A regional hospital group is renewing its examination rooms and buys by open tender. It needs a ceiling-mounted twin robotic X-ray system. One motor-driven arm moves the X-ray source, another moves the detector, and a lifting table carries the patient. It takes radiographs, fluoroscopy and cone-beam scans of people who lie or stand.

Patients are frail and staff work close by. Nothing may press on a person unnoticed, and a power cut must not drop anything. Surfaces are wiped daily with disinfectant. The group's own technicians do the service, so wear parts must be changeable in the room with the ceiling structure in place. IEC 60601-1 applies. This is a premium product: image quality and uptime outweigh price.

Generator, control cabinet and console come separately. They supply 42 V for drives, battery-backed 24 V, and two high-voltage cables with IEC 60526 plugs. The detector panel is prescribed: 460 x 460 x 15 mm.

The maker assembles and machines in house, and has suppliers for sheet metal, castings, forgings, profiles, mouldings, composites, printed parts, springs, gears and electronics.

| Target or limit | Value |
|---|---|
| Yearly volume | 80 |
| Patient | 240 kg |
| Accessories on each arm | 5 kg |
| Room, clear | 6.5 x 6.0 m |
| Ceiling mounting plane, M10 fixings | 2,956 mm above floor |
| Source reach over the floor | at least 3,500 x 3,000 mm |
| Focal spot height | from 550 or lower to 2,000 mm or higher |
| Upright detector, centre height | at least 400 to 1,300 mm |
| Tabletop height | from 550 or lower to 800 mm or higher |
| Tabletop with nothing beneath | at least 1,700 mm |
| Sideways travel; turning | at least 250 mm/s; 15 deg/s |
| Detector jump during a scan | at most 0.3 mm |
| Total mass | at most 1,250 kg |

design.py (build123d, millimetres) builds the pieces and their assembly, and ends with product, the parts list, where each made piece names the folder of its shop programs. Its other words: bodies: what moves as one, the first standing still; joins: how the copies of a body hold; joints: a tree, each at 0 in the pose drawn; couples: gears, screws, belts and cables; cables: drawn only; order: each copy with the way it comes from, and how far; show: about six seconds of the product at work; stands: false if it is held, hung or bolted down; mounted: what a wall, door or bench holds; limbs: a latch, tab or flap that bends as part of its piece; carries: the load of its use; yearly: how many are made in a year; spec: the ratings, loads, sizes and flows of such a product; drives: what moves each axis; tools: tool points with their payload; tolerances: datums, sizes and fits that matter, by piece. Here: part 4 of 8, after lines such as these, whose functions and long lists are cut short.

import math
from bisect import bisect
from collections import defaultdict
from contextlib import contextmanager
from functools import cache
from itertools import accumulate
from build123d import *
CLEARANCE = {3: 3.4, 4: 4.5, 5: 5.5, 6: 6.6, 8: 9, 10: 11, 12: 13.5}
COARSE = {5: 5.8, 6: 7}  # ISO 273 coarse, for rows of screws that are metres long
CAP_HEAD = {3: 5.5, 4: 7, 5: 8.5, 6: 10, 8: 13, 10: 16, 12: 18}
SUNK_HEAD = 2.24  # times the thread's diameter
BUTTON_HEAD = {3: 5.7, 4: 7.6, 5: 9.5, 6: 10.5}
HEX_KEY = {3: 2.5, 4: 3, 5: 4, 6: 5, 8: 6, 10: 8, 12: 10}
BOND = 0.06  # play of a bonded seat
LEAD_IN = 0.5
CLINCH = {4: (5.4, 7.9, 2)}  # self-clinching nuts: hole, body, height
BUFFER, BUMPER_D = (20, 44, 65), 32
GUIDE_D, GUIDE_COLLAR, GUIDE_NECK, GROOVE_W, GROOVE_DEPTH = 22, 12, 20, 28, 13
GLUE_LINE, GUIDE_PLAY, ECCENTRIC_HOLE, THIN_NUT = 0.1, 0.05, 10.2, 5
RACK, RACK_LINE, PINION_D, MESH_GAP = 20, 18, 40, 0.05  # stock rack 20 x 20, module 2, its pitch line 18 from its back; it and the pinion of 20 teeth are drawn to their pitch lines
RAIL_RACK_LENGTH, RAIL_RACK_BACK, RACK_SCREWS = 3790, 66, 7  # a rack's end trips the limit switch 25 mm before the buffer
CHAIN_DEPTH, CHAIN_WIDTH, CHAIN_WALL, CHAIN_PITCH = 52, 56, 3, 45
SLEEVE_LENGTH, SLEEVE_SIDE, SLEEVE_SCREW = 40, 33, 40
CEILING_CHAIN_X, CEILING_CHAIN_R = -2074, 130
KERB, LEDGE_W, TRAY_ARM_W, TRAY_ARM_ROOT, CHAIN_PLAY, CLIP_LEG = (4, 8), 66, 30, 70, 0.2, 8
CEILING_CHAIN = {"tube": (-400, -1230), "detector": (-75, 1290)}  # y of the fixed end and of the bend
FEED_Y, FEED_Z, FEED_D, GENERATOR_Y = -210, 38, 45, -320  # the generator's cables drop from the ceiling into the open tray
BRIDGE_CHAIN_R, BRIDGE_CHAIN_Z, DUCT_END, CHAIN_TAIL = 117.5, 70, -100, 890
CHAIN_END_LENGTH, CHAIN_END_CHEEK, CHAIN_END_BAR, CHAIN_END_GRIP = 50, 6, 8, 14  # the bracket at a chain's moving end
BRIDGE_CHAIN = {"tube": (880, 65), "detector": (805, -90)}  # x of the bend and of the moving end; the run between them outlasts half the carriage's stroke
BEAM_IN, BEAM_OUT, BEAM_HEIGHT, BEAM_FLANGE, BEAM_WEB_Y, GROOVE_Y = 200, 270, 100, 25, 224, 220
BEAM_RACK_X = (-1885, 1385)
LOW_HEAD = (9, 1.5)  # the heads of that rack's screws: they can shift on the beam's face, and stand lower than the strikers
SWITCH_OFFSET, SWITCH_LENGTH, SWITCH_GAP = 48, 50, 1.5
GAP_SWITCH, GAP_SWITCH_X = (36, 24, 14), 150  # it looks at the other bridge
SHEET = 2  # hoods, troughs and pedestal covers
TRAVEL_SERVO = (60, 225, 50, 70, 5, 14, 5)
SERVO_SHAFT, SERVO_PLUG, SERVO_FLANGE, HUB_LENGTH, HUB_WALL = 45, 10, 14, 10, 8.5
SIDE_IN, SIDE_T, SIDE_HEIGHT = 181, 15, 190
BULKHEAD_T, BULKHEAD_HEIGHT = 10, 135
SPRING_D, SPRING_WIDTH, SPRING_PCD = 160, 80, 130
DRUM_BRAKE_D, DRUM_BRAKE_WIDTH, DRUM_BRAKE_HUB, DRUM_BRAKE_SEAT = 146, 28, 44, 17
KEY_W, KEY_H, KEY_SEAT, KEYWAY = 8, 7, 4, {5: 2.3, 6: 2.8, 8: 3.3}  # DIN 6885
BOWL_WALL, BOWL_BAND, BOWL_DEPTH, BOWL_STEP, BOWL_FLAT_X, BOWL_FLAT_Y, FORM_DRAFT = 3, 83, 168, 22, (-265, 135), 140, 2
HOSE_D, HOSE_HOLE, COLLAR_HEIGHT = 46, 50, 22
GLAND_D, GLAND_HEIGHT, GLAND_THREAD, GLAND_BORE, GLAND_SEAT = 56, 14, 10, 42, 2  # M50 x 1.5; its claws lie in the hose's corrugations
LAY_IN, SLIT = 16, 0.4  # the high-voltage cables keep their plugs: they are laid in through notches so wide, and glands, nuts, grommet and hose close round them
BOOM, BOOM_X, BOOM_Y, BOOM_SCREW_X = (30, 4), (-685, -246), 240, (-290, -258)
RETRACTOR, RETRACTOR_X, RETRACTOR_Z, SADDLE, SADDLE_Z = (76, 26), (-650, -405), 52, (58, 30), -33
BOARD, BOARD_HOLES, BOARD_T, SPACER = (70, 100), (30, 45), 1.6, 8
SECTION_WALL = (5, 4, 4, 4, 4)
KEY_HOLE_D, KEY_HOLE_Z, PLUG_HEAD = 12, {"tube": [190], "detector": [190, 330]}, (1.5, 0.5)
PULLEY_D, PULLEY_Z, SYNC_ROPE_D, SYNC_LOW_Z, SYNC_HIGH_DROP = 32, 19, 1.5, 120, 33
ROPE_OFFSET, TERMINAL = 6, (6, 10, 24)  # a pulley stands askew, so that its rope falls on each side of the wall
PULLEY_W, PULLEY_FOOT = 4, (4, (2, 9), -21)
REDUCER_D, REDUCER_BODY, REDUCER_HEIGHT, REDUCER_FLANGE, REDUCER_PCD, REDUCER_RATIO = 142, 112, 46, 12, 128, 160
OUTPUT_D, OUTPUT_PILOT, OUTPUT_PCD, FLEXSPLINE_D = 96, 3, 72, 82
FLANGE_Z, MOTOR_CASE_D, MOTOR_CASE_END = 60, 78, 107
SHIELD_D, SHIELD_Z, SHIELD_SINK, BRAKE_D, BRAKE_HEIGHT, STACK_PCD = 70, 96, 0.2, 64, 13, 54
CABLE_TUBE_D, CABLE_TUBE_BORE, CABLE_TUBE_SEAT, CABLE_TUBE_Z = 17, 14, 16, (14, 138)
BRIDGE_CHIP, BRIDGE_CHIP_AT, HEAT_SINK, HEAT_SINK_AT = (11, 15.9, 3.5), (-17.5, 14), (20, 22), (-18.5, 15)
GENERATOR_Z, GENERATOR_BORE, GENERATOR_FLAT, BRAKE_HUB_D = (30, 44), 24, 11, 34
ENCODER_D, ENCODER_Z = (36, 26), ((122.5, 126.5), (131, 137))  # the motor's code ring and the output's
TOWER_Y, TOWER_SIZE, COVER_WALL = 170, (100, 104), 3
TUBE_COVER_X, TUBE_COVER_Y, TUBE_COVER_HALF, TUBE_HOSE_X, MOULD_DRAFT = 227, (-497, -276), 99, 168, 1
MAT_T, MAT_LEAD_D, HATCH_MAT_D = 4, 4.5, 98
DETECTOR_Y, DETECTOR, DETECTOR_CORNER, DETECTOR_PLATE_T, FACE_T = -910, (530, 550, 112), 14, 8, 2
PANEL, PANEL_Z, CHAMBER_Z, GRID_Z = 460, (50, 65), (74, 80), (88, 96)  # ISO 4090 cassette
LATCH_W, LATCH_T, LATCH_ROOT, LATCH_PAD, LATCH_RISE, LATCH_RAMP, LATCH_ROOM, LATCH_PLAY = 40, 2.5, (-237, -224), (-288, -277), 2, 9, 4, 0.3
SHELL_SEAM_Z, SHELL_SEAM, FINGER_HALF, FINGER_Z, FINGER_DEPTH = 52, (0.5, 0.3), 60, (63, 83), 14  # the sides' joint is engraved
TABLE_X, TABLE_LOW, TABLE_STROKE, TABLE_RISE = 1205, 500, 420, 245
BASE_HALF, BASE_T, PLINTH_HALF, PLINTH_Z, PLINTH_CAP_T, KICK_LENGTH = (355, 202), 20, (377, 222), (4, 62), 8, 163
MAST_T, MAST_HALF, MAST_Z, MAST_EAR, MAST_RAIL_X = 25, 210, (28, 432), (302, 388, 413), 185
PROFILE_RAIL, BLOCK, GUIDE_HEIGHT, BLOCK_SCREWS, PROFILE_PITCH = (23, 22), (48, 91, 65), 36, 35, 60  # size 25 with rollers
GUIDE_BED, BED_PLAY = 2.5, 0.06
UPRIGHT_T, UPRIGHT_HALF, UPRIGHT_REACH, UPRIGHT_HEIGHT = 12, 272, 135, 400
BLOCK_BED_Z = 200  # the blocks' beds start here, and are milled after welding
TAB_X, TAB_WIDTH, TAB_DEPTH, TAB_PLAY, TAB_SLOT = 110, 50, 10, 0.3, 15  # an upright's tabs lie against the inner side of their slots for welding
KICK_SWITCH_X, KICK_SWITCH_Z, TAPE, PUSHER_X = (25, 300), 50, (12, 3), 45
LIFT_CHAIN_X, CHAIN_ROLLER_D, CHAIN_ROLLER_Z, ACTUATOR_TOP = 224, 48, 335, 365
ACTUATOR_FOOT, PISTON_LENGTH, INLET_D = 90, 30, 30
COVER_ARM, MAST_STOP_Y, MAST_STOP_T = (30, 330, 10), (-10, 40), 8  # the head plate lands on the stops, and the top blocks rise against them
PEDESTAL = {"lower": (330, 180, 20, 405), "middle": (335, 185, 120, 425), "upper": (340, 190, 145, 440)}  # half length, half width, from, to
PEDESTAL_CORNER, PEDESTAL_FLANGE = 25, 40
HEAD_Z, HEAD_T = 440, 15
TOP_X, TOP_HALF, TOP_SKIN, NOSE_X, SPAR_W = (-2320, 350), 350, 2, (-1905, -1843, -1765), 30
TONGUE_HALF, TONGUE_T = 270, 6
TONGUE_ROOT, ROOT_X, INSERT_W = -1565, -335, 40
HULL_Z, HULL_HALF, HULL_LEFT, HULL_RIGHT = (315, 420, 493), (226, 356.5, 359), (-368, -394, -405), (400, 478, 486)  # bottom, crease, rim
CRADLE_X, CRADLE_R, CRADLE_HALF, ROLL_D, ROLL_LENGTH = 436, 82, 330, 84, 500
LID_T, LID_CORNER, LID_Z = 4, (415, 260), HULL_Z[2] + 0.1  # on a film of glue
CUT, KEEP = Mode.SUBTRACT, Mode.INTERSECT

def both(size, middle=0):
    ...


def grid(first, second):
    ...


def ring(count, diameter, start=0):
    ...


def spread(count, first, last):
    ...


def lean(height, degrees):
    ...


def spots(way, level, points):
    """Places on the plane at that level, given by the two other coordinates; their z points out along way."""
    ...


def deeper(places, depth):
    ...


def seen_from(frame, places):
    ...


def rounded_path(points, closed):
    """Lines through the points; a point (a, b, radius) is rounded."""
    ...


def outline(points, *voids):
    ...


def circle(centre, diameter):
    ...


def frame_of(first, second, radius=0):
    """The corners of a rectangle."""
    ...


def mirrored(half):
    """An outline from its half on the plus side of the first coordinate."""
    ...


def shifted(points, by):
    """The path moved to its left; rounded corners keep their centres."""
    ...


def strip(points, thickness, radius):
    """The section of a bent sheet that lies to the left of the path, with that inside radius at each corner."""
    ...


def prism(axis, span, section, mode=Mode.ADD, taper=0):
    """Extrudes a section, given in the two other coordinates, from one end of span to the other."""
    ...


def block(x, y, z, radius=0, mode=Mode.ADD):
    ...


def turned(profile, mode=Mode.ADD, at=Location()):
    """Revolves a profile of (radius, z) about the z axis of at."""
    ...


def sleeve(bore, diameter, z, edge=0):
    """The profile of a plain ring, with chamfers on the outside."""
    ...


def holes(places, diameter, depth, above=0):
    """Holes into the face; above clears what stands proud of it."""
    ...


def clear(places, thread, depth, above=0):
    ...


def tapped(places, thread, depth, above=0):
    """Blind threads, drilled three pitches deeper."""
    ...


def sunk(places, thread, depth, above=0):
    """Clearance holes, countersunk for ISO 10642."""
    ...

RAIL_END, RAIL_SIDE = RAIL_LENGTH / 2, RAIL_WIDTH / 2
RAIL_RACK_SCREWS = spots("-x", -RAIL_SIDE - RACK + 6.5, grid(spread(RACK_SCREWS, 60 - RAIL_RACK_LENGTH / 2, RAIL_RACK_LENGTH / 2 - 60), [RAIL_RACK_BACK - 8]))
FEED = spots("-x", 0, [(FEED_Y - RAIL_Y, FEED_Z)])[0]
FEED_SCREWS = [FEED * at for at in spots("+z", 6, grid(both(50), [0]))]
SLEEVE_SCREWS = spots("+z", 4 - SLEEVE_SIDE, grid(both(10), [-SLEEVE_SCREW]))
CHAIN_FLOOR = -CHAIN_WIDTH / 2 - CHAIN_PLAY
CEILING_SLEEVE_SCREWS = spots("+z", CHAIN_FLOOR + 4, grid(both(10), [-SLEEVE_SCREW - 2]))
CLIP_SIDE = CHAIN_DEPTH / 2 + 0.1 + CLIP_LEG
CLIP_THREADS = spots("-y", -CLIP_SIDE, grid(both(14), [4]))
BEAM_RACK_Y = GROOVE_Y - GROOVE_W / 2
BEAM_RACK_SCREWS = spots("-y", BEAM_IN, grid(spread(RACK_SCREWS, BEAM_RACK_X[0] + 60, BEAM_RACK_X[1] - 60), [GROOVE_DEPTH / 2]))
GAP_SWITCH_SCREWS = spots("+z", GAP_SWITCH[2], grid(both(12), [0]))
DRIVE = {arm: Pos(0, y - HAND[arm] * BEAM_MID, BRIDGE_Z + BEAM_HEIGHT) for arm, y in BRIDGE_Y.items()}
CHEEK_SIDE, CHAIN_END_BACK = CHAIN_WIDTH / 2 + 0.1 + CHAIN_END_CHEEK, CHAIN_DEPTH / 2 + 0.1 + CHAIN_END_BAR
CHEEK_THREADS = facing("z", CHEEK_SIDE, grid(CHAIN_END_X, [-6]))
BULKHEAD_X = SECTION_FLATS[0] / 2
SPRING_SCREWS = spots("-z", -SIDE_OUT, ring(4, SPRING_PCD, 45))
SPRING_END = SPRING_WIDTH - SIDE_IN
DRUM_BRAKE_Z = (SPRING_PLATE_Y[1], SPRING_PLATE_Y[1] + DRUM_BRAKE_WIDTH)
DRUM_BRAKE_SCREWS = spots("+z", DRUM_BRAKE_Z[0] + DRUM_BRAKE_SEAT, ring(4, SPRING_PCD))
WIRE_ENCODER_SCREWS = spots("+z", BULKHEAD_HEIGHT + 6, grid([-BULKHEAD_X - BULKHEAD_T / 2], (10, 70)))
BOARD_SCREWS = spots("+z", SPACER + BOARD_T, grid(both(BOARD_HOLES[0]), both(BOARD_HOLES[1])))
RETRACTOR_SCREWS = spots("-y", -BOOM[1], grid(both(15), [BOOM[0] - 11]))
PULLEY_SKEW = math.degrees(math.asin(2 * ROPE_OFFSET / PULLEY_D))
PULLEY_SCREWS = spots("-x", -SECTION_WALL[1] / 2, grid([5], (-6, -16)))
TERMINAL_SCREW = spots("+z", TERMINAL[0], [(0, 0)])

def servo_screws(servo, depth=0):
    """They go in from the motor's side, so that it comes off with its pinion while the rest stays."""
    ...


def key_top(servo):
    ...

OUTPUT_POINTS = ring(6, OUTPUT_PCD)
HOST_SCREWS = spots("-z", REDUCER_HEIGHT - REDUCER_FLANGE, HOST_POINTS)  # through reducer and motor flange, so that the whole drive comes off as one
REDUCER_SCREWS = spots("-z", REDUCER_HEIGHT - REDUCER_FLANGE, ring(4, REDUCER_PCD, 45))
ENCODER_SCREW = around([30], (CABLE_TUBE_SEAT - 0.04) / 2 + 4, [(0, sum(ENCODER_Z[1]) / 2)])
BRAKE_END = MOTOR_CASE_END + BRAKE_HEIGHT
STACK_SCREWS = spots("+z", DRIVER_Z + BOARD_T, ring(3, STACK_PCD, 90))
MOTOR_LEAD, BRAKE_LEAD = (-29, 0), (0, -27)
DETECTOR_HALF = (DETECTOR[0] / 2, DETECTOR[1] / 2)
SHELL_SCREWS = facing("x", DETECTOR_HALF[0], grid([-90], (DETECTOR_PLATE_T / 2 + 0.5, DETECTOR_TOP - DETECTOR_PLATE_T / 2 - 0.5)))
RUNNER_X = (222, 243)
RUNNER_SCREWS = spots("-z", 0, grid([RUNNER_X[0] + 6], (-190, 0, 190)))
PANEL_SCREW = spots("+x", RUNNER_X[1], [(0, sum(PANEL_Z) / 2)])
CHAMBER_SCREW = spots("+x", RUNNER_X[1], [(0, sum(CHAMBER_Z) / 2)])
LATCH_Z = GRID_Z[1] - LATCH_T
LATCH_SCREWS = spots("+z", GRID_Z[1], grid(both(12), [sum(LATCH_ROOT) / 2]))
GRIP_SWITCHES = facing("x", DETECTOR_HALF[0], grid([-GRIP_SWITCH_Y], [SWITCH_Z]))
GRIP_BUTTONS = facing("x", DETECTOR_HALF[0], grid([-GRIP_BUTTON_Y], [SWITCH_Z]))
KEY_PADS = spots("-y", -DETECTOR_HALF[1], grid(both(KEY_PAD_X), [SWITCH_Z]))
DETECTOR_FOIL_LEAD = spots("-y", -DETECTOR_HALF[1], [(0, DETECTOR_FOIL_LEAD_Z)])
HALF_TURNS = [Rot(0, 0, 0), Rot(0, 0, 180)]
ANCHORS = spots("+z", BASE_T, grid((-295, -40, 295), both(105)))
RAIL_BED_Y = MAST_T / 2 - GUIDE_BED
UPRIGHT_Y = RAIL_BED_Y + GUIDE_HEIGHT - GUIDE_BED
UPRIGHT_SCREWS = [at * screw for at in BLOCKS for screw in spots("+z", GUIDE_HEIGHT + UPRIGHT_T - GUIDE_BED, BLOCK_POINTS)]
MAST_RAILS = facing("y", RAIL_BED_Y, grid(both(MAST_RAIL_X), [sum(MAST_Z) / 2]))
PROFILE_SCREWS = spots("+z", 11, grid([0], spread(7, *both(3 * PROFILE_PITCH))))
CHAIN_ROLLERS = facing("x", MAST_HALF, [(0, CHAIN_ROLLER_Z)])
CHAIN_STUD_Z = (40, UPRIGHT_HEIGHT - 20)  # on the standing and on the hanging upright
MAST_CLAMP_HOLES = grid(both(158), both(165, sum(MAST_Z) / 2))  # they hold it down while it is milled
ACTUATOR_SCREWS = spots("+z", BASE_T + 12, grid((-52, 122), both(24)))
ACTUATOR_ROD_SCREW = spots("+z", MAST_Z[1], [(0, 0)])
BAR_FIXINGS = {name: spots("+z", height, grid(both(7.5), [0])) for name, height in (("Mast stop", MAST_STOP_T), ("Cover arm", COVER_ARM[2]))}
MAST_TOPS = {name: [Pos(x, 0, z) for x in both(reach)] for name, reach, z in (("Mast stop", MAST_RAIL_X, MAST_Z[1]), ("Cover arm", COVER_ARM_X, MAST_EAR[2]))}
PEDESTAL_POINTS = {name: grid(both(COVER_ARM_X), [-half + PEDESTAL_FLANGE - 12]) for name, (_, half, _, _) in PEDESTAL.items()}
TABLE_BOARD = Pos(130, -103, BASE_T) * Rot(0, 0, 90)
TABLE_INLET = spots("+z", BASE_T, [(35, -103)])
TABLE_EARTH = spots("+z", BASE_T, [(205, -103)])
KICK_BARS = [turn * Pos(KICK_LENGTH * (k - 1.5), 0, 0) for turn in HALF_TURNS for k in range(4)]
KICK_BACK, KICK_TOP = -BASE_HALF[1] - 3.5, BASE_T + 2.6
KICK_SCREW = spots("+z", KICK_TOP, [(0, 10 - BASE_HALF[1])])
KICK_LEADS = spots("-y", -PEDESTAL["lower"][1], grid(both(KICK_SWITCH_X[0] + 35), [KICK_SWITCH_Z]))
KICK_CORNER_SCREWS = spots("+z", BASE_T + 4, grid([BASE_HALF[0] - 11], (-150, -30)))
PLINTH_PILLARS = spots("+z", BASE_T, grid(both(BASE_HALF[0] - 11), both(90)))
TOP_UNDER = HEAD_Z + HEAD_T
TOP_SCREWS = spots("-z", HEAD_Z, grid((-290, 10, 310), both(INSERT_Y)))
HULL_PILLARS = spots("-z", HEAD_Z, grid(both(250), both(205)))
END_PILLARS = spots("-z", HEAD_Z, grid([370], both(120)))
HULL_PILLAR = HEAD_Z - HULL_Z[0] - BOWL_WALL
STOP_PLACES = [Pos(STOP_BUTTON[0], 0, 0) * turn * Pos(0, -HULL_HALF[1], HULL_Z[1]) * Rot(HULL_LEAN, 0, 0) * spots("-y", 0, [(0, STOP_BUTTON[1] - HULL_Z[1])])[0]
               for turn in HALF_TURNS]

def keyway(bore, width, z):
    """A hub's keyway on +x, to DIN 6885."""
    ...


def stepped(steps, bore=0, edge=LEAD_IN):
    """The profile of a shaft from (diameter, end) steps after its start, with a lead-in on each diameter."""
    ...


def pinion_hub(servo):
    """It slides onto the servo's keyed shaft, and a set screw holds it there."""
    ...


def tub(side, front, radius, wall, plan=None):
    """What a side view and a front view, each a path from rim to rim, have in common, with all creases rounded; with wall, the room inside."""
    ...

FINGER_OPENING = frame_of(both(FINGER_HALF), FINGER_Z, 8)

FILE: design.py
@cache
def shell_blank(front):
    x, y = DETECTOR_HALF
    with BuildPart() as part:
        prism("z", (0, DETECTOR[2]), strip([(-x, -0.2), (-x, -y), (x, -y), (x, -0.2)], SHEET, DETECTOR_CORNER - SHEET))
        clear(SHELL_SCREWS, 3, SHEET)
        holes(GRIP_SWITCHES + GRIP_BUTTONS, 8, SHEET)
        holes(DETECTOR_FOIL_LEAD, MAT_LEAD_D, SHEET)
        if front:
            prism("y", (-y, SHEET - y), frame_of(both(PANEL / 2 + 0.5), (GRID_Z[0] - 0.5, GRID_Z[1] + 0.5)), CUT)
            holes(KEY_PADS, 8, SHEET)
            prism("y", (-y, SHEET - y), FINGER_OPENING, CUT)
    return part.part


SHELL_SEAMS = [[(x, y, SHELL_SEAM_Z) for y in (DETECTOR_CORNER + 1 - DETECTOR_HALF[1], -0.2)] for x in both(DETECTOR_HALF[0])]


def detector_shell(front):
    with BuildPart() as part:
        add(shell_blank(front))
        for (x, start, z), (_, end, _) in SHELL_SEAMS:
            block(both(SHELL_SEAM[1], x), (start, end), both(SHELL_SEAM[0] / 2, z), mode=CUT)
    return part.part


@cache
def make_detector_front_shell():
    return detector_shell(True)


@cache
def make_detector_rear_shell():
    return detector_shell(False)


@cache
def make_detector_runner():
    near, far = RUNNER_X
    grooves = [p for low, high in (GRID_Z, CHAMBER_Z, PANEL_Z) for p in ((near, high + 0.3, 0.5), (PANEL / 2 + 0.1, high + 0.3), (PANEL / 2 + 0.1, low), (near, low, 0.5))]
    with BuildPart() as part:
        prism("y", both(240), [(near, DETECTOR_PLATE_T, 0.5), (far, DETECTOR_PLATE_T, 0.5), (far, GRID_Z[1] + 5, 0.5), (near, GRID_Z[1] + 5, 0.5), *grooves,
                               (near, PANEL_Z[0] - 5, 0.5), (far - 8, PANEL_Z[0] - 5, 2), (far - 8, 18, 2), (near, 18, 0.5)])
        holes(deeper(RUNNER_SCREWS, DETECTOR_PLATE_T), 5, 10)
        clear(PANEL_SCREW, 4, 15)
        clear(CHAMBER_SCREW, 3, 15)
    return part.part


@cache
def make_grid_latch():
    top, high, catch = GRID_Z[1], GRID_Z[1] + LATCH_RISE, SHEET - DETECTOR_HALF[1] + LATCH_PLAY
    with BuildPart() as part:
        prism("x", both(LATCH_W / 2), [(LATCH_PAD[0], LATCH_Z), (LATCH_ROOT[1], LATCH_Z), (LATCH_ROOT[1], top), (catch + LATCH_RAMP, top), (catch + 1, high), (catch, high), (catch, top),
                                       (LATCH_PAD[1], top), (LATCH_PAD[1], high, 1), (LATCH_PAD[0], high, 1)])
        sunk(LATCH_SCREWS, 3, LATCH_T)
    return part.part


# ---------------------------------------------------------------- table

def pedestal_screws(name, way):
    """On the flanges of a cover's half: the lower one's lies at its foot, the others' at their heads."""
    level = {"lower": PEDESTAL[name][2] + SHEET, "middle": PEDESTAL[name][3], "upper": TOP_UNDER}[name]
    return spots(way, level, PEDESTAL_POINTS[name])


def tab_slots(side, z):
    for x in both(TAB_X):
        block(both((TAB_WIDTH + TAB_PLAY) / 2, x), both(TAB_SLOT / 2, side * (UPRIGHT_Y + TAB_SLOT / 2)), z, mode=CUT)


@cache
def make_base_plate():
    with BuildPart() as part:
        block(both(BASE_HALF[0]), both(BASE_HALF[1]), (0, BASE_T), 28)
        clear(ANCHORS, 12, BASE_T)
        holes(TABLE_INLET, INLET_D, BASE_T)
        tab_slots(-1, (0, BASE_T))
        tapped(TABLE_EARTH, 5, 8)
        tapped(deeper(ACTUATOR_SCREWS, 12), 8, 13)
        tapped([turn * at for turn in HALF_TURNS for at in deeper(pedestal_screws("lower", "+z"), SHEET)], 4, 10)
        tapped([bar * at for bar in KICK_BARS for at in deeper(KICK_SCREW, KICK_TOP - BASE_T)], 4, 10)
        tapped(spots("+z", BASE_T, [(sx * at.position.X, sy * at.position.Y) for at in KICK_CORNER_SCREWS for sx, sy in grid(both(1), both(1))]), 4, 10)
        tapped(PLINTH_PILLARS, 5, 10)
        tapped([TABLE_BOARD * at for at in deeper(BOARD_SCREWS, SPACER + BOARD_T)], 3, 8)
    return part.part


@cache
def upright_blank():
    half, web = UPRIGHT_HALF, -UPRIGHT_Y
    with BuildPart() as part:
        prism("z", (0, UPRIGHT_HEIGHT), strip([(half, -UPRIGHT_REACH), (half, web), (-half, web), (-half, -UPRIGHT_REACH)], UPRIGHT_T, 26))
        for x in both(TAB_X):
            block(both(TAB_WIDTH / 2, x), (web - UPRIGHT_T, web), (-TAB_DEPTH, 0))
        clear(UPRIGHT_SCREWS, 6, UPRIGHT_T)
        holes(spots("+y", web, grid(both(LIFT_CHAIN_X), CHAIN_STUD_Z)), 10, UPRIGHT_T)
        holes(spots("+y", web, [(90, 70)]), 50, UPRIGHT_T)
    return part.part

@cache
def make_upright():
    with BuildPart() as part:
        add(upright_blank())
        for x in both(MAST_RAIL_X):
            prism("y", (-UPRIGHT_Y - GUIDE_BED, -UPRIGHT_Y), frame_of(both(BLOCK[0] / 2 + BED_PLAY / 2, x), (BLOCK_BED_Z, UPRIGHT_HEIGHT + 20), 6), CUT)
    return part.part


@cache
def mast_blank():
    bottom, top = MAST_Z
    half = [(MAST_HALF, bottom), (MAST_HALF, MAST_EAR[1], 6), (MAST_EAR[0], MAST_EAR[1]), (MAST_EAR[0], MAST_EAR[2]), (MAST_HALF, MAST_EAR[2], 6), (MAST_HALF, top)]
    window = [(-68, bottom), (-68, 90, 10), (-42, 110, 10), (-42, ACTUATOR_TOP, 8), (42, ACTUATOR_TOP, 8), (42, 260, 10), (138, 260, 10), (138, bottom)]
    with BuildPart() as part:
        prism("y", both(MAST_T / 2), mirrored(half) + window)
    return part.part


@cache
def make_mast_plate():
    with BuildPart() as part:
        add(mast_blank())
        for x, side in grid(both(MAST_RAIL_X), both(1)):
            block(both(PROFILE_RAIL[0] / 2 + BED_PLAY / 2, x), (side * RAIL_BED_Y, side * MAST_T), MAST_Z, mode=CUT)
        holes([rail_place * at for rail_place in MAST_RAILS[:2] for at in deeper(PROFILE_SCREWS, 11)], 6, MAST_T)
        tapped(CHAIN_ROLLERS, 12, 19)
        clear(spots("+y", MAST_T / 2, MAST_CLAMP_HOLES), 6, MAST_T)
        tapped([bar * at for bars in MAST_TOPS.values() for bar in bars for at in deeper(BAR_FIXINGS["Cover arm"], COVER_ARM[2])], 5, 12)
        sunk(ACTUATOR_ROD_SCREW, 8, MAST_Z[1] - ACTUATOR_TOP)
    return part.part


@cache
def make_cover_arm():
    with BuildPart() as part:
        block(both(COVER_ARM[0] / 2), both(COVER_ARM[1] / 2), (0, COVER_ARM[2]))
        sunk(BAR_FIXINGS["Cover arm"], 5, COVER_ARM[2])
        holes(spots("+z", COVER_ARM[2], grid([0], both(PEDESTAL_POINTS["middle"][0][1]))), 4, COVER_ARM[2])
    return part.part


@cache
def make_mast_stop():
    with BuildPart() as part:
        block(both(COVER_ARM[0] / 2), MAST_STOP_Y, (0, MAST_STOP_T))
        sunk(BAR_FIXINGS["Mast stop"], 5, MAST_STOP_T)
    return part.part


def pedestal_cover(name):
    x, y, bottom, top = PEDESTAL[name]
    low = name == "lower"
    flange = [(-y, bottom + 10), (-y, bottom), (PEDESTAL_FLANGE - y, bottom)] if low else [(PEDESTAL_FLANGE - y, top), (-y, top), (-y, top - 10)]
    with BuildPart() as part:
        prism("z", (bottom + 5 * low, top - 5 * (not low)), strip([(-x, -0.3), (-x, -y), (x, -y), (x, -0.3)], SHEET, PEDESTAL_CORNER - SHEET))
        prism("x", both(x - PEDESTAL_CORNER - 4), strip(flange, SHEET, SHEET))
        holes(spots("+z", top, PEDESTAL_POINTS[name]), 4 if name == "upper" else CLEARANCE[4], top - bottom)
        if low:
            holes(KICK_LEADS, 7, SHEET)
    return part.part


@cache
def make_lower_cover():
    return pedestal_cover("lower")


@cache
def make_middle_cover():
    return pedestal_cover("middle")


@cache
def make_upper_cover():
    return pedestal_cover("upper")


@cache
def make_head_plate():
    with BuildPart() as part:
        plan = [(-375, 270, 10), (-320, 270, 10), (-320, TOP_HALF - 2, 10), (TOP_X[1] - 5, TOP_HALF - 2, 10), (TOP_X[1] - 5, 150, 10), (395, 150, 10)]
        prism("z", (HEAD_Z, TOP_UNDER), [*plan, *[(x, -y, r) for x, y, r in reversed(plan)]])
        clear(TOP_SCREWS, 8, HEAD_T)
        tab_slots(1, (HEAD_Z, TOP_UNDER))
        holes(HULL_PILLARS + END_PILLARS, 5, HEAD_T)
        holes(spots("+z", TOP_UNDER, grid(both(MAST_RAIL_X), [0])), 32, HEAD_T)  # for the driver, over the mast's stops
        sunk([turn * at for turn in HALF_TURNS for at in pedestal_screws("upper", "+z")], 4, HEAD_T)
    return part.part


CORE_Z, CORE_HALF = (TOP_UNDER + TOP_SKIN, TABLE_LOW - TOP_SKIN), TOP_HALF - SPAR_W
TONGUE_UNDER = CORE_Z[1] - TONGUE_T
RAMP = [(NOSE_X[1] + TOP_SKIN * (NOSE_X[2] - NOSE_X[1]) / (TONGUE_UNDER - TOP_UNDER), TONGUE_UNDER), (NOSE_X[2], CORE_Z[0])]  # behind the nose's skin


def tongue_outline(end, half):
    near = [(TOP_X[0], -TONGUE_HALF, 30), (NOSE_X[0], -TONGUE_HALF, 10), (NOSE_X[0], -half), (end, -half)]
    return near + [(x, -y, *radius) for x, y, *radius in reversed(near)]


@cache
def make_top_skin():
    with BuildPart() as part:
        prism("z", (CORE_Z[1], TABLE_LOW), tongue_outline(TOP_X[1], TOP_HALF))
    return part.part


@cache
def make_tongue_plate():
    """It carries the head end: 240 kg on its tip bend it and the skin with 150 MPa, a fifth of what they bear."""
    with BuildPart() as part:
        prism("z", (TONGUE_UNDER, CORE_Z[1]), tongue_outline(TONGUE_ROOT, CORE_HALF))
    return part.part


@cache
def make_bottom_skin():
    with BuildPart() as part:
        block((NOSE_X[2], TOP_X[1]), both(TOP_HALF), (TOP_UNDER, CORE_Z[0]))
        clear(deeper(TOP_SCREWS, HEAD_T), 8, TOP_SKIN)
    return part.part


@cache
def make_nose_skin():
    with BuildPart() as part:
        prism("y", both(TOP_HALF), [(NOSE_X[1], TONGUE_UNDER), (NOSE_X[2], TOP_UNDER), *RAMP[::-1]])
    return part.part


@cache
def make_top_spar():
    with BuildPart() as part:
        prism("y", both(SPAR_W / 2), [(NOSE_X[0], CORE_Z[1]), (NOSE_X[0], TONGUE_UNDER), *RAMP, (TOP_X[1], CORE_Z[0]), (TOP_X[1], CORE_Z[1])])
    return part.part


@cache
def make_top_insert():
    with BuildPart() as part:
        block((ROOT_X, TOP_X[1]), both(INSERT_W / 2), CORE_Z)
        tapped(spots("-z", CORE_Z[0], [(at.position.X, 0) for at in TOP_SCREWS[::2]]), 8, 26)
    return part.part


@cache
def make_top_nose():
    with BuildPart() as part:
        prism("y", both(CORE_HALF), [*RAMP, (TONGUE_ROOT, CORE_Z[0]), (TONGUE_ROOT, TONGUE_UNDER)])
    return part.part


@cache
def make_top_core():
    with BuildPart() as part:
        block((TONGUE_ROOT, ROOT_X), both(CORE_HALF), CORE_Z)
    return part.part


@cache
def make_root_core():
    with BuildPart() as part:
        block((ROOT_X, TOP_X[1]), both(CORE_HALF - INSERT_W), CORE_Z)
    return part.part


@cache
def hull_shape(wall):
    def rise(row, low, crease, rim):
        return [(row[0], low), (row[1], crease), (row[2] + (row[2] - row[1]), 2 * rim - crease)]

    side, front = rise(HULL_LEFT, *HULL_Z)[::-1] + rise(HULL_RIGHT, *HULL_Z), mirrored(rise(HULL_HALF, *HULL_Z))
    plan = [(-600, -420), (375, -420), (540, -190), (540, 190), (375, 420), (-600, 420)]
    return tub(side, front[3:] + front[:3], 22, wall, plan)


def hull_part(span, pillars):
    with BuildPart() as part:
        add(hull_shape(0))
        add(hull_shape(BOWL_WALL), mode=CUT)
        block(span, both(500), (0, HULL_Z[2]), mode=KEEP)
        clear(deeper(pillars, -HULL_PILLAR - BOWL_WALL), 5, BOWL_WALL)
    return part.part


@cache
def make_table_hull():
    x, y = PEDESTAL["upper"][:2]
    with BuildPart() as part:
        add(hull_part((-500, TOP_X[1]), HULL_PILLARS))
        block((-x - 2, 500), both(y + 2), both(10, HULL_Z[0]), PEDESTAL_CORNER, CUT)
        block((HULL_LEFT[2] - 3, -360), both(TOP_HALF + 1), (TOP_UNDER - 1, TABLE_LOW), 9, CUT)
        holes(STOP_PLACES, 22.5, 6, above=1)
    return part.part


@cache
def make_table_end_cover():
    return hull_part((TOP_X[1] + 1, 600), END_PILLARS)


@cache
def make_end_lid():
    with BuildPart() as part:
        right, half = HULL_RIGHT[2], HULL_HALF[2]
        prism("z", (LID_Z, LID_Z + LID_T), [(TOP_X[1] + 1, -half), (LID_CORNER[0], -half, 22), (right, -LID_CORNER[1], 22), (right, LID_CORNER[1], 22), (LID_CORNER[0], half, 22), (TOP_X[1] + 1, half)])
    return part.part


@cache
def make_near_roll_cradle():
    r, wall = CRADLE_R, 4
    with BuildPart() as part:
        prism("y", (-CRADLE_HALF, 0), [(-r, 0), (-r, -r, r - 22), (r, -r, r - 22), (r, 0)])
        prism("y", (wall - CRADLE_HALF, 0), [(wall - r, 0), (wall - r, wall - r, r - 22 - wall), (r - wall, wall - r, r - 22 - wall), (r - wall, 0)], CUT)
        prism("x", (25, r), [(-CRADLE_HALF, 14 - r), (125 - CRADLE_HALF, 14 - r, 60), (150 - CRADLE_HALF, 0), (-CRADLE_HALF, 0)], CUT)
        prism("y", (-CRADLE_HALF, wall - CRADLE_HALF), [(-12, 0), (25, -50), (25, 0)], CUT)
    return part.part


@cache
def make_far_roll_cradle():
    with BuildPart() as part:
        add(mirror(make_near_roll_cradle(), Plane.XZ, mode=Mode.PRIVATE))
    return part.part


@cache
def kick_bar_shape(wall):
    with BuildPart() as part:
        prism("y", (KICK_BACK, wall - PLINTH_HALF[1]), frame_of(both(KICK_LENGTH / 2 - 0.6 - wall), (PLINTH_Z[0] + wall, PLINTH_Z[1] - 1.5 - wall), 4.5 - wall), taper=MOULD_DRAFT)
        fillet(part.edges().group_by(Axis.Y)[0], 4 - wall)
        if not wall:
            holes(spots("-y", -PLINTH_HALF[1], [(x + 4.5 * (row % 2), 16 + 11 * row) for row in range(4) for x in spread(8, -68, 63.5)]), 4, 0.6)
    return part.part


@cache
def kick_bar_moulding():
    """It stands on a springy tongue; a toe tips it inward, and the two ribs high on its back press the tape switch."""
    root, tip = COVER_WALL - PLINTH_HALF[1], 17 - BASE_HALF[1]
    with BuildPart() as part:
        add(kick_bar_shape(0))
        add(kick_bar_shape(COVER_WALL), mode=CUT)
        prism("y", (root, tip), frame_of(both(20), (BASE_T - lean(-BASE_HALF[1] - root, 0.6), KICK_TOP + lean(KICK_SCREW[0].position.Y - root, 0.6))), taper=0.6)
        for x in both(PUSHER_X):
            prism("y", (root, -PEDESTAL["lower"][1] - TAPE[1] - 0.3), frame_of(both(6, x), both(1.3, KICK_SWITCH_Z)), taper=0.6)
    return part.part


@cache
def make_kick_bar():
    with BuildPart() as part:
        add(kick_bar_moulding())
        clear(KICK_SCREW, 4, 4, above=0.5)
    return part.part


@cache
def make_right_kick_corner():
    x, y = PLINTH_HALF
    with BuildPart() as part:
        prism("z", (PLINTH_Z[0], PLINTH_Z[1] - 1), strip([(2 * KICK_LENGTH + 1, -y), (x, -y), (x, -0.5)], 4, 42))
        for at in KICK_CORNER_SCREWS:
            block((BASE_HALF[0] - 19, x - 2), both(12, at.position.Y), (BASE_T, BASE_T + 4))
        clear(KICK_CORNER_SCREWS, 4, 4)
        holes(spots("+x", x, [(-90, 36)]), 10, 4)
        prism("x", (x - 4, x), frame_of(both(12), (22, 50), 4), CUT)
    return part.part


@cache
def make_left_kick_corner():
    with BuildPart() as part:
        add(mirror(make_right_kick_corner(), Plane.YZ, mode=Mode.PRIVATE))
    return part.part


@cache
def make_plinth_cap():
    x, y = PEDESTAL["lower"][:2]
    with BuildPart() as part:
        prism("z", (PLINTH_Z[1], PLINTH_Z[1] + PLINTH_CAP_T), outline(frame_of(both(PLINTH_HALF[0]), both(PLINTH_HALF[1]), 46), frame_of(both(x + 1), both(y + 1), PEDESTAL_CORNER)))
        sunk(deeper(PLINTH_PILLARS, BASE_T - PLINTH_Z[1] - PLINTH_CAP_T), 5, PLINTH_CAP_T)
    return part.part


# ---------------------------------------------------------------- bought parts

def socket(key, top, depth):
    prism("z", (top - depth, top), ring(6, key / math.cos(math.pi / 6)), CUT)


def shank(thread, length):
    tip = min(0.12 * thread, 0.6)
    return [(0, -length), (thread / 2 - tip, -length), (thread / 2, tip - length)]


@cache
def make_cap_screw(thread, length):
    head = CAP_HEAD[thread] / 2
    with BuildPart() as part:
        turned([*shank(thread, length), (thread / 2, 0), (head, 0), (head, 0.9 * thread), (head - 0.1 * thread, thread), (0, thread)])
        socket(HEX_KEY[thread], thread, 0.55 * thread)
    return part.part


@cache
def make_sunk_screw(thread, length):
    head = SUNK_HEAD * thread / 2
    with BuildPart() as part:
        turned([*shank(thread, length), (thread / 2, thread / 2 - head), (head, 0), (0, 0)])
        socket(HEX_KEY[thread] * 0.8, 0, 0.44 * thread)
    return part.part


@cache
def make_button_screw(thread, length):
    head, height = BUTTON_HEAD[thread] / 2, 0.55 * thread
    with BuildPart() as part:
        turned([*shank(thread, length), (thread / 2, 0), (head, 0), (head, 0.15 * height), (0.85 * head, 0.55 * height), (0.5 * head, height), (0, height)])
        socket(HEX_KEY[thread] * 0.8, height, 0.6 * height)
    return part.part


@cache
def make_low_head_screw(thread, length):
    head, height = LOW_HEAD[0] / 2, LOW_HEAD[1]
    with BuildPart() as part:
        turned([*shank(thread, length), (thread / 2, 0), (head, 0), (head, height - 0.3), (head - 0.3, height), (0, height)])
        socket(3, height, 2)
    return part.part


@cache
def make_set_screw(thread, length):
    with BuildPart() as part:
        turned([*shank(thread, length), (thread / 2, 0), (0, 0)])
        socket(thread / 2, 0, 0.6 * thread)
    return part.part


@cache
def make_nut(thread, flats, height):
    with BuildPart() as part:
        prism("z", (0, height), outline(ring(6, flats / math.cos(math.pi / 6)), circle((0, 0), thread)))
    return part.part


@cache
def make_clinch_nut(thread):
    hole, diameter, height = CLINCH[thread]
    with BuildPart() as part:
        turned([(thread / 2, 0.1 - SHEET), (hole / 2 + 0.02, 0.1 - SHEET), (hole / 2 + 0.02, 0), (diameter / 2, 0), (diameter / 2, height), (thread / 2, height)])
    return part.part


@cache
def make_ring(bore, diameter, start, end):
    """Bearing rings, spacers, dowels and the plain rings of motors, brakes and encoders."""
    with BuildPart() as part:
        turned(sleeve(bore, diameter, (start, end)))
    return part.part


def make_outer_ring(bearing):
    return make_ring(bearing[3] + 0.06, bearing[1], 0, bearing[2])


def make_inner_ring(bearing):
    return make_ring(bearing[0], bearing[3], 0, bearing[2])


@cache
def make_stud_roller(diameter, width, collar, thread, length, neck=0):
    """Its tyre turns on needles; tyre and stud are drawn as one."""
    with BuildPart() as part:
        neck, edge = neck / 2 or 0.7 * thread, min(1, width / 20)
        turned([*shank(thread, length), (thread / 2, 0), (neck, 0), (neck, collar), (diameter / 2 - edge, collar), (diameter / 2, collar + edge),
                (diameter / 2, collar + width - edge), (diameter / 2 - edge, collar + width), (0, collar + width)])
        socket(thread / 2, collar + width, width / 2)
    return part.part


@cache
def make_eccentric_guide(grip):
    """A key in the stud's end turns it while its nut is drawn tight. The throw is left out."""
    length = grip + THIN_NUT + 1
    with BuildPart() as part:
        add(make_stud_roller(GUIDE_D, 10, GUIDE_COLLAR, 10, length, GUIDE_NECK))
        socket(4, 4 - length, 4)
    return part.part


@cache
def make_keeper():
    """It reaches into an outer rail's groove without touching, so that the truck cannot leave the rail's lip."""
    with BuildPart() as part:
        turned([*shank(10, 18), (5, 0), (8, 0), (8, GUIDE_COLLAR + 9), (7, GUIDE_COLLAR + 10), (0, GUIDE_COLLAR + 10)])
        socket(6, GUIDE_COLLAR + 10, 6)
    return part.part


@cache
def make_access_plug(hole):
    """Its soft ribs stand 0.4 over the hole, and are drawn as they sit, pressed flat"""
    lip, height = PLUG_HEAD
    with BuildPart() as part:
        turned([*shank(hole, SECTION_WALL[1] - 0.5), (hole / 2, 0), (hole / 2 + lip, 0), (hole / 2 + lip - height, height), (0, height)])
    return part.part


@cache
def make_chain_roller():
    tread = CHAIN_ROLLER_D / 2 - 4
    with BuildPart() as part:
        turned([*shank(12, 18), (6, 0), (11, 0), (11, 5), (tread + 8, 5), (tread + 8, 8), (tread, 8), (tread, 20), (tread + 8, 20), (tread + 8, 23), (0, 23)])
        socket(6, 23, 6)
    return part.part


@cache
def make_eye_stud(thread, length, height):
    """The anchor of a rope or a chain, or an earth terminal."""
    with BuildPart() as part:
        turned([*shank(thread, length), (thread / 2, 0), (0.8 * thread, 0), (0.8 * thread, height), (0, height)])
    return part.part


@cache
def make_pillar(length):
    with BuildPart() as part:
        prism("z", (0, length), ring(6, 10 / math.cos(math.pi / 6)))
        turned([*shank(5, 8), (2.5, 0), (0, 0)])
        holes(spots("+z", length, [(0, 0)]), 5, 14)
    return part.part


@cache
def make_key(length):
    with BuildPart() as part:
        prism("x", (0, KEY_H), frame_of(both(KEY_W / 2), both(length / 2), KEY_W / 2))
    return part.part


@cache
def make_buffer():
    with BuildPart() as part:
        block(both(BUFFER[0] / 2), both(BUFFER[1] / 2), (-BUFFER[2], 0), 4)
        holes([Location()], 6, 16)
    return part.part


@cache
def make_bumper():
    with BuildPart() as part:
        turned([*shank(6, 8), (3, 0), (BUMPER_D / 2, 0), (BUMPER_D / 2, BUFFER[2], 4), (0, BUFFER[2])])
    return part.part


def slit():
    """Where a split ring opens; hinge and catch are left out."""
    block((0, GLAND_D), both(SLIT / 2), both(GLAND_D), mode=CUT)


@cache
def make_grommet(bore, diameter=HOSE_HOLE, wall=BOWL_WALL):
    hole, lip, back = diameter / 2 - 0.1, diameter / 2 + 5, -wall - 0.2
    with BuildPart() as part:
        turned([(bore / 2, back - 2), (hole + 1.5, back - 2), (hole + 1.5, back), (hole, back), (hole, 0), (lip, 0), (lip, 2.5, 1.5), (bore / 2, 2.5)])
        if bore:
            slit()
    return part.part


@cache
def make_hose_gland(split=True):
    with BuildPart() as part:
        turned([(GLAND_BORE / 2, -GLAND_THREAD), (HOSE_HOLE / 2, -GLAND_THREAD), (HOSE_HOLE / 2, 0), (GLAND_D / 2, 0), (GLAND_D / 2, GLAND_HEIGHT, 3),
                (HOSE_D / 2 + 0.1, GLAND_HEIGHT), (HOSE_D / 2 + 0.1, GLAND_SEAT), (GLAND_BORE / 2, GLAND_SEAT)])
        if split:
            slit()
    return part.part


@cache
def make_gland_nut():
    with BuildPart() as part:
        prism("z", (-BOWL_WALL - 5, -BOWL_WALL), outline(ring(12, GLAND_D + 3), circle((0, 0), HOSE_HOLE)))
        slit()
    return part.part


@cache
def make_blanking_strip():
    """It slides into the cables' slot from its open end, and lies shut in between the gland and the right cover."""
    web, lip, back = LAY_IN / 2 - 0.1, LAY_IN / 2 + 1.5, -COVER_WALL - 0.2
    with BuildPart() as part:
        prism("x", (GLAND_D / 2 + 2, TUBE_HOSE_X - 0.5), mirrored([(lip, back - 1.5), (lip, back), (web, back), (web, 0), (lip + 1.5, 0), (lip + 1.5, 1.2, 0.8)]))
    return part.part


@cache
def make_retractor():
    diameter, width = RETRACTOR
    with BuildPart() as part:
        turned(sleeve(0, diameter, (0, width), 2), at=spots("+y", 0, [(0, RETRACTOR_Z)])[0])
        prism("y", (0, width), frame_of(both(24), (10, RETRACTOR_Z), 4))
        holes(deeper(RETRACTOR_SCREWS, BOOM[1]), 5, 12)
    return part.part


@cache
def make_hose_saddle():
    """It closes round the hose and hangs on its retractor's cord, which is drawn wound in."""
    middle = RETRACTOR[1] / 2
    with BuildPart() as part:
        turned(sleeve(HOSE_D + 0.2, SADDLE[0], both(SADDLE[1] / 2), 2), at=spots("+x", 0, [(middle, SADDLE_Z)])[0])
        turned(sleeve(0, 12, (SADDLE_Z + HOSE_D / 2 + 2, 10)), at=Pos(0, middle, 0))
        block(both(SADDLE[1]), both(SLIT / 2, middle), (SADDLE_Z - SADDLE[0], SADDLE_Z), mode=CUT)
    return part.part


@cache
def make_cord_grip():
    with BuildPart() as part:
        turned([(4.05, -16), (INLET_D / 2 - 1, -16), (INLET_D / 2 + 0.02, -14), (INLET_D / 2 + 0.02, 0), (INLET_D / 2 + 3, 0), (INLET_D / 2 + 3, 3), (7, 5), (6, 16), (4.05, 16)])
    return part.part


@cache
def make_rail_rack():
    with BuildPart() as part:
        block((-RAIL_SIDE - RACK, -RAIL_SIDE), both(RAIL_RACK_LENGTH / 2), (RAIL_RACK_BACK - RACK_LINE, RAIL_RACK_BACK))
        holes(RAIL_RACK_SCREWS, COARSE[6], RACK)
        holes(RAIL_RACK_SCREWS, 11, 0, above=7)
    return part.part


@cache
def make_beam_rack():
    with BuildPart() as part:
        block(BEAM_RACK_X, (BEAM_RACK_Y, BEAM_RACK_Y + RACK), (GROOVE_DEPTH - RACK_LINE, GROOVE_DEPTH))
        holes(deeper(BEAM_RACK_SCREWS, BEAM_RACK_Y - BEAM_IN), 5, 14)
    return part.part


@cache
def make_travel_pinion():
    with BuildPart() as part:
        turned(sleeve(0, PINION_D, (0, RACK), 1))
        pinion_hub(TRAVEL_SERVO)
    return part.part

@cache
def make_servo(servo, slide=0):
    """Planetary gear, motor, brake, encoder and plug, in that order from the flange."""
    square, length, pilot, _, thread, shaft, _ = servo
    half = square / 2
    with BuildPart() as part:
        block(both(half), both(half), (-SERVO_FLANGE, 0), 4)
        turned([(0, 3), (pilot / 2, 3), (pilot / 2, -1), (half - 1, -1), (half - 1, -0.32 * length), (0, -0.32 * length)])
        block(both(half), both(half), (-0.72 * length, -0.32 * length), 8)
        block(both(half - 1), both(half - 1), (-0.88 * length, -0.72 * length), 10)
        turned(sleeve(0, square - 6, (-length, -0.88 * length), 2))
        turned(sleeve(0, 18, (-length - SERVO_PLUG, -length)))
        holes(spots("+z", 3, [(0, 0)]), shaft + 0.1, 23)
        clear(servo_screws(servo), thread, SERVO_FLANGE)
        for x, y, _ in (at.position for at in servo_screws(servo) if slide):
            block(both(CLEARANCE[thread] / 2, x), both(CLEARANCE[thread] / 2 + slide, y), (-SERVO_FLANGE, 0), CLEARANCE[thread] / 2 - 0.05, CUT)
        holes(servo_screws(servo), 2 * thread + 1, 0, above=length)
    return part.part


@cache
def make_servo_shaft(servo):
    shaft, key = servo[5:]
    with BuildPart() as part:
        turned(stepped([-20, (shaft - 0.02, SERVO_SHAFT)]))
        prism("x", (0, key_top(servo)), frame_of(both(key / 2), (SERVO_SHAFT - RACK - HUB_LENGTH, SERVO_SHAFT - 2), key / 2))
    return part.part


@cache
def make_limit_switch():
    with BuildPart() as part:
        turned([(0, 0), (6, 0), (6, -38), (5, -38), (5, -SWITCH_LENGTH), (0, -SWITCH_LENGTH)])
    return part.part


@cache
def make_gap_switch():
    with BuildPart() as part:
        block(both(GAP_SWITCH[0] / 2), both(GAP_SWITCH[1] / 2), (0, GAP_SWITCH[2]), 2)
        clear(GAP_SWITCH_SCREWS, 4, GAP_SWITCH[2])
    return part.part


@cache
def make_feed_connector():
    with BuildPart() as part:
        block(both(60), both(30), (0, 6), 6)
        block(both(40), both(27), (6, 46), 6)
        holes([Location()], FEED_D, 0, above=30)
        clear(seen_from(FEED, FEED_SCREWS), 5, 6)
    return part.part


@cache
def make_chain_sleeve():
    with BuildPart() as part:
        prism("x", both(SLEEVE_LENGTH / 2), outline(frame_of(both(30), both(SLEEVE_SIDE), 2), frame_of(both(CHAIN_DEPTH / 2 + 0.1), both(CHAIN_WIDTH / 2 + 0.1))))
        block(both(SLEEVE_LENGTH / 2), (-SLEEVE_SCREW - 8, -27), (-SLEEVE_SIDE, 4 - SLEEVE_SIDE))
        clear(SLEEVE_SCREWS, 5, 4)
    return part.part


def chain_straddle(length):
    """Open below, so that the chain lies on its floor; the end link is pinned between its legs, and the pins are left out."""
    top = CHAIN_WIDTH / 2 + 0.1
    prism("x", both(length / 2), frame_of(both(CLIP_SIDE), (CHAIN_FLOOR + KERB[1] + 2, top + 5), 2))
    block(both(length / 2), both(CLIP_SIDE - CLIP_LEG), (CHAIN_FLOOR, top), mode=CUT)


@cache
def make_ceiling_sleeve():
    with BuildPart() as part:
        chain_straddle(SLEEVE_LENGTH)
        block(both(SLEEVE_LENGTH / 2), (-CLIP_SIDE, CLIP_LEG - CLIP_SIDE), (CHAIN_FLOOR, 0))
        block(both(SLEEVE_LENGTH / 2), (-SLEEVE_SCREW - 10, -CLIP_SIDE), (CHAIN_FLOOR, CHAIN_FLOOR + 4))
        clear(CEILING_SLEEVE_SCREWS, 5, 4)
    return part.part


@cache
def make_chain_clip():
    with BuildPart() as part:
        chain_straddle(CHAIN_END_LENGTH)
        holes(CLIP_THREADS, 5, CLIP_LEG)
    return part.part


@cache
def make_chain_end():
    """The chain's last link is pinned between its cheeks, and the cables are tied to its bar; the pins are left out."""
    half, inside = CHAIN_END_LENGTH / 2, CHEEK_SIDE - CHAIN_END_CHEEK
    with BuildPart() as part:
        for side in both(1):
            block(both(half), (-20, CHAIN_DEPTH / 2), (side * inside, side * CHEEK_SIDE))
        block((-half, CHAIN_END_GRIP - half), (0, CHAIN_END_BACK), both(CHEEK_SIDE))
        block(both(half), both(CHAIN_END_BACK - CHAIN_END_BAR), both(inside), mode=CUT)
        holes(CHEEK_THREADS, 5, CHAIN_END_CHEEK)
    return part.part


@cache
def make_energy_chain(fixed, moving, radius):
    """Bent about the origin, with its fixed run on +y and both runs toward -x. Its links are drawn as one piece, which travels with the bend."""
    path = [(-moving, -radius), (radius, -radius, radius), (radius, radius, radius), (-fixed, radius)]
    band = lambda half: outline(shifted(path, half) + shifted(path, -half)[::-1])
    line = rounded_path(path, False)
    seams = [line.location_at(s / line.length) for s in range(CHAIN_PITCH, int(line.length) - 20, CHAIN_PITCH)]
    seams = [Location(Plane(at.position, Plane(at).z_dir, (0, 0, 1))) for at in seams]
    outer, inner = CHAIN_DEPTH / 2, CHAIN_WIDTH / 2
    with BuildPart() as part:
        prism("z", both(inner), band(outer))
        prism("z", both(inner - CHAIN_WALL), band(outer - CHAIN_WALL), CUT)
        seam = prism("x", both(1.2), outline(frame_of(both(outer + 2), both(inner + 2)), frame_of(both(outer - 1.5), both(inner - 1.5))), Mode.PRIVATE)
        with Locations(*seams):
            add(seam, mode=CUT)
    return part.part


def make_ceiling_chain(arm):
    fixed, bend = CEILING_CHAIN[arm]
    return make_energy_chain(abs(bend - fixed), abs(bend - DRIVE[arm].position.Y) + 30, CEILING_CHAIN_R)


def make_bridge_chain(arm):
    bend, end = BRIDGE_CHAIN[arm]
    return make_energy_chain(bend - DUCT_END + CHAIN_TAIL, bend - end, BRIDGE_CHAIN_R)


@cache
def make_spring_case():
    with BuildPart() as part:
        turned(sleeve(50.06, SPRING_D, (-SIDE_IN, SPRING_END), 3))
        holes(deeper(SPRING_SCREWS, SIDE_T), 6, 14)
    return part.part


@cache
def make_spring_arbor():
    z = (3 - SIDE_IN, SPRING_END)
    with BuildPart() as part:
        turned(sleeve(30, 50, z))
        keyway(30, KEY_W, z)
    return part.part


@cache
def make_drum_brake():
    with BuildPart() as part:
        turned(sleeve(DRUM_BRAKE_HUB + 0.06, DRUM_BRAKE_D, DRUM_BRAKE_Z, 1))
        clear(DRUM_BRAKE_SCREWS, 6, DRUM_BRAKE_SEAT)
        holes(DRUM_BRAKE_SCREWS, 11, 0, above=DRUM_BRAKE_WIDTH)
    return part.part


@cache
def make_drum_brake_hub():
    z = (DRUM_BRAKE_Z[0] + 2, DRUM_BRAKE_Z[1] - 2)
    with BuildPart() as part:
        turned(sleeve(30, DRUM_BRAKE_HUB, z))
        keyway(30, KEY_W, z)
    return part.part


@cache
def make_wire_encoder():
    left = -BULKHEAD_X - BULKHEAD_T
    with BuildPart() as part:
        block((left, -BULKHEAD_X), (3, 77), (BULKHEAD_HEIGHT, BULKHEAD_HEIGHT + 6))
        prism("y", (18, 62), frame_of((left, 2), (BULKHEAD_HEIGHT, BULKHEAD_HEIGHT + 50), 2))
        clear(WIRE_ENCODER_SCREWS, 5, 6)
    return part.part


@cache
def make_rope_pulley():
    """Wheel, ball bearing and bracket are drawn as one."""
    wall, (thickness, across, bottom), half = SECTION_WALL[1] / 2, PULLEY_FOOT, PULLEY_W / 2
    skew, tread, rim = Rot(0, 0, -PULLEY_SKEW), (PULLEY_D - SYNC_ROPE_D) / 2, PULLEY_D / 2 + 1
    with BuildPart() as part:
        turned([(0, -half), (rim, -half), (rim, -1), (tread, -1), (tread, 1), (rim, 1), (rim, half), (0, half)], at=skew * spots("+x", 0, [(0, PULLEY_Z)])[0])
        prism("z", (0, PULLEY_Z + 4), skew * outline(frame_of((half, half + 3), (-4, 9))))
        block((wall, wall + thickness), across, (bottom, 1.5))
        holes(deeper(PULLEY_SCREWS, 2 * wall), 3, thickness)
    return part.part


@cache
def make_rope_terminal(adjustable):
    """The rope is swaged into it, or into the screw that sets its length."""
    with BuildPart() as part:
        block(both(TERMINAL[1] / 2), both(TERMINAL[2] / 2), (0, TERMINAL[0]), 1)
        if adjustable:
            sunk(TERMINAL_SCREW, 4, TERMINAL[0])
        else:
            holes(TERMINAL_SCREW, 4, TERMINAL[0])
    return part.part


@cache
def make_reducer_case():
    with BuildPart() as part:
        turned([(OUTPUT_D / 2 + 0.03, 4), (REDUCER_BODY / 2, 4), (REDUCER_BODY / 2, REDUCER_HEIGHT - REDUCER_FLANGE), (REDUCER_D / 2, REDUCER_HEIGHT - REDUCER_FLANGE), (REDUCER_D / 2, REDUCER_HEIGHT),
                (REDUCER_BODY / 2 - 0.02, REDUCER_HEIGHT), (REDUCER_BODY / 2 - 0.02, REDUCER_HEIGHT + 1.8), (FLEXSPLINE_D / 2 + 0.03, REDUCER_HEIGHT + 1.8), (FLEXSPLINE_D / 2 + 0.03, 22.05), (OUTPUT_D / 2 + 0.03, 22.05)])
        clear(REDUCER_SCREWS + HOST_SCREWS, 6, REDUCER_FLANGE)
    return part.part


@cache
def make_reducer_output():
    rim, cup, seat = OUTPUT_D / 2 - 0.02, FLEXSPLINE_D / 2, (CABLE_TUBE_D + BOND) / 2
    with BuildPart() as part:
        turned([(20, 0), (rim - LEAD_IN, 0), (rim, LEAD_IN), (rim, 22), (cup, 22), (cup, 44), (cup - 1, 44), (cup - 1, 24), (seat, 24), (seat, CABLE_TUBE_Z[0]), (CABLE_TUBE_BORE / 2, CABLE_TUBE_Z[0]), (20, 6)])
        holes(spots("-z", 0, OUTPUT_POINTS), 8, 16)
    return part.part


@cache
def make_wave_generator():
    with BuildPart() as part:
        turned(sleeve(GENERATOR_BORE, FLEXSPLINE_D - 2.06, GENERATOR_Z))
        block((GENERATOR_FLAT + BOND / 2, GENERATOR_BORE), both(GENERATOR_BORE / 3), GENERATOR_Z)
    return part.part


@cache
def make_output_ring():
    with BuildPart() as part:
        turned(sleeve(CABLE_TUBE_SEAT, ENCODER_D[1], ENCODER_Z[1]))
        holes(ENCODER_SCREW, 3, 5, above=2)
    return part.part


@cache
def make_bridge_chip():
    with BuildPart() as part:
        block(both(BRIDGE_CHIP[0] / 2), both(BRIDGE_CHIP[1] / 2), (0, BRIDGE_CHIP[2]))
    return part.part


@cache
def make_heat_sink():
    diameter, height = HEAT_SINK
    with BuildPart() as part:
        turned(sleeve(0, diameter, (0, height)))
        for x in spread(5, *both(0.36 * diameter)):
            block(both(1.1, x), both(diameter), (3, height), mode=CUT)
    return part.part


@cache
def make_brake_body():
    with BuildPart() as part:
        turned(sleeve(BRAKE_HUB_D + 0.06, BRAKE_D, (MOTOR_CASE_END, BRAKE_END), 0.5))
        clear(deeper(STACK_SCREWS, SPACER + BOARD_T), 3, BRAKE_HEIGHT)
        holes(spots("+z", BRAKE_END, [MOTOR_LEAD]), 7, BRAKE_HEIGHT)
    return part.part
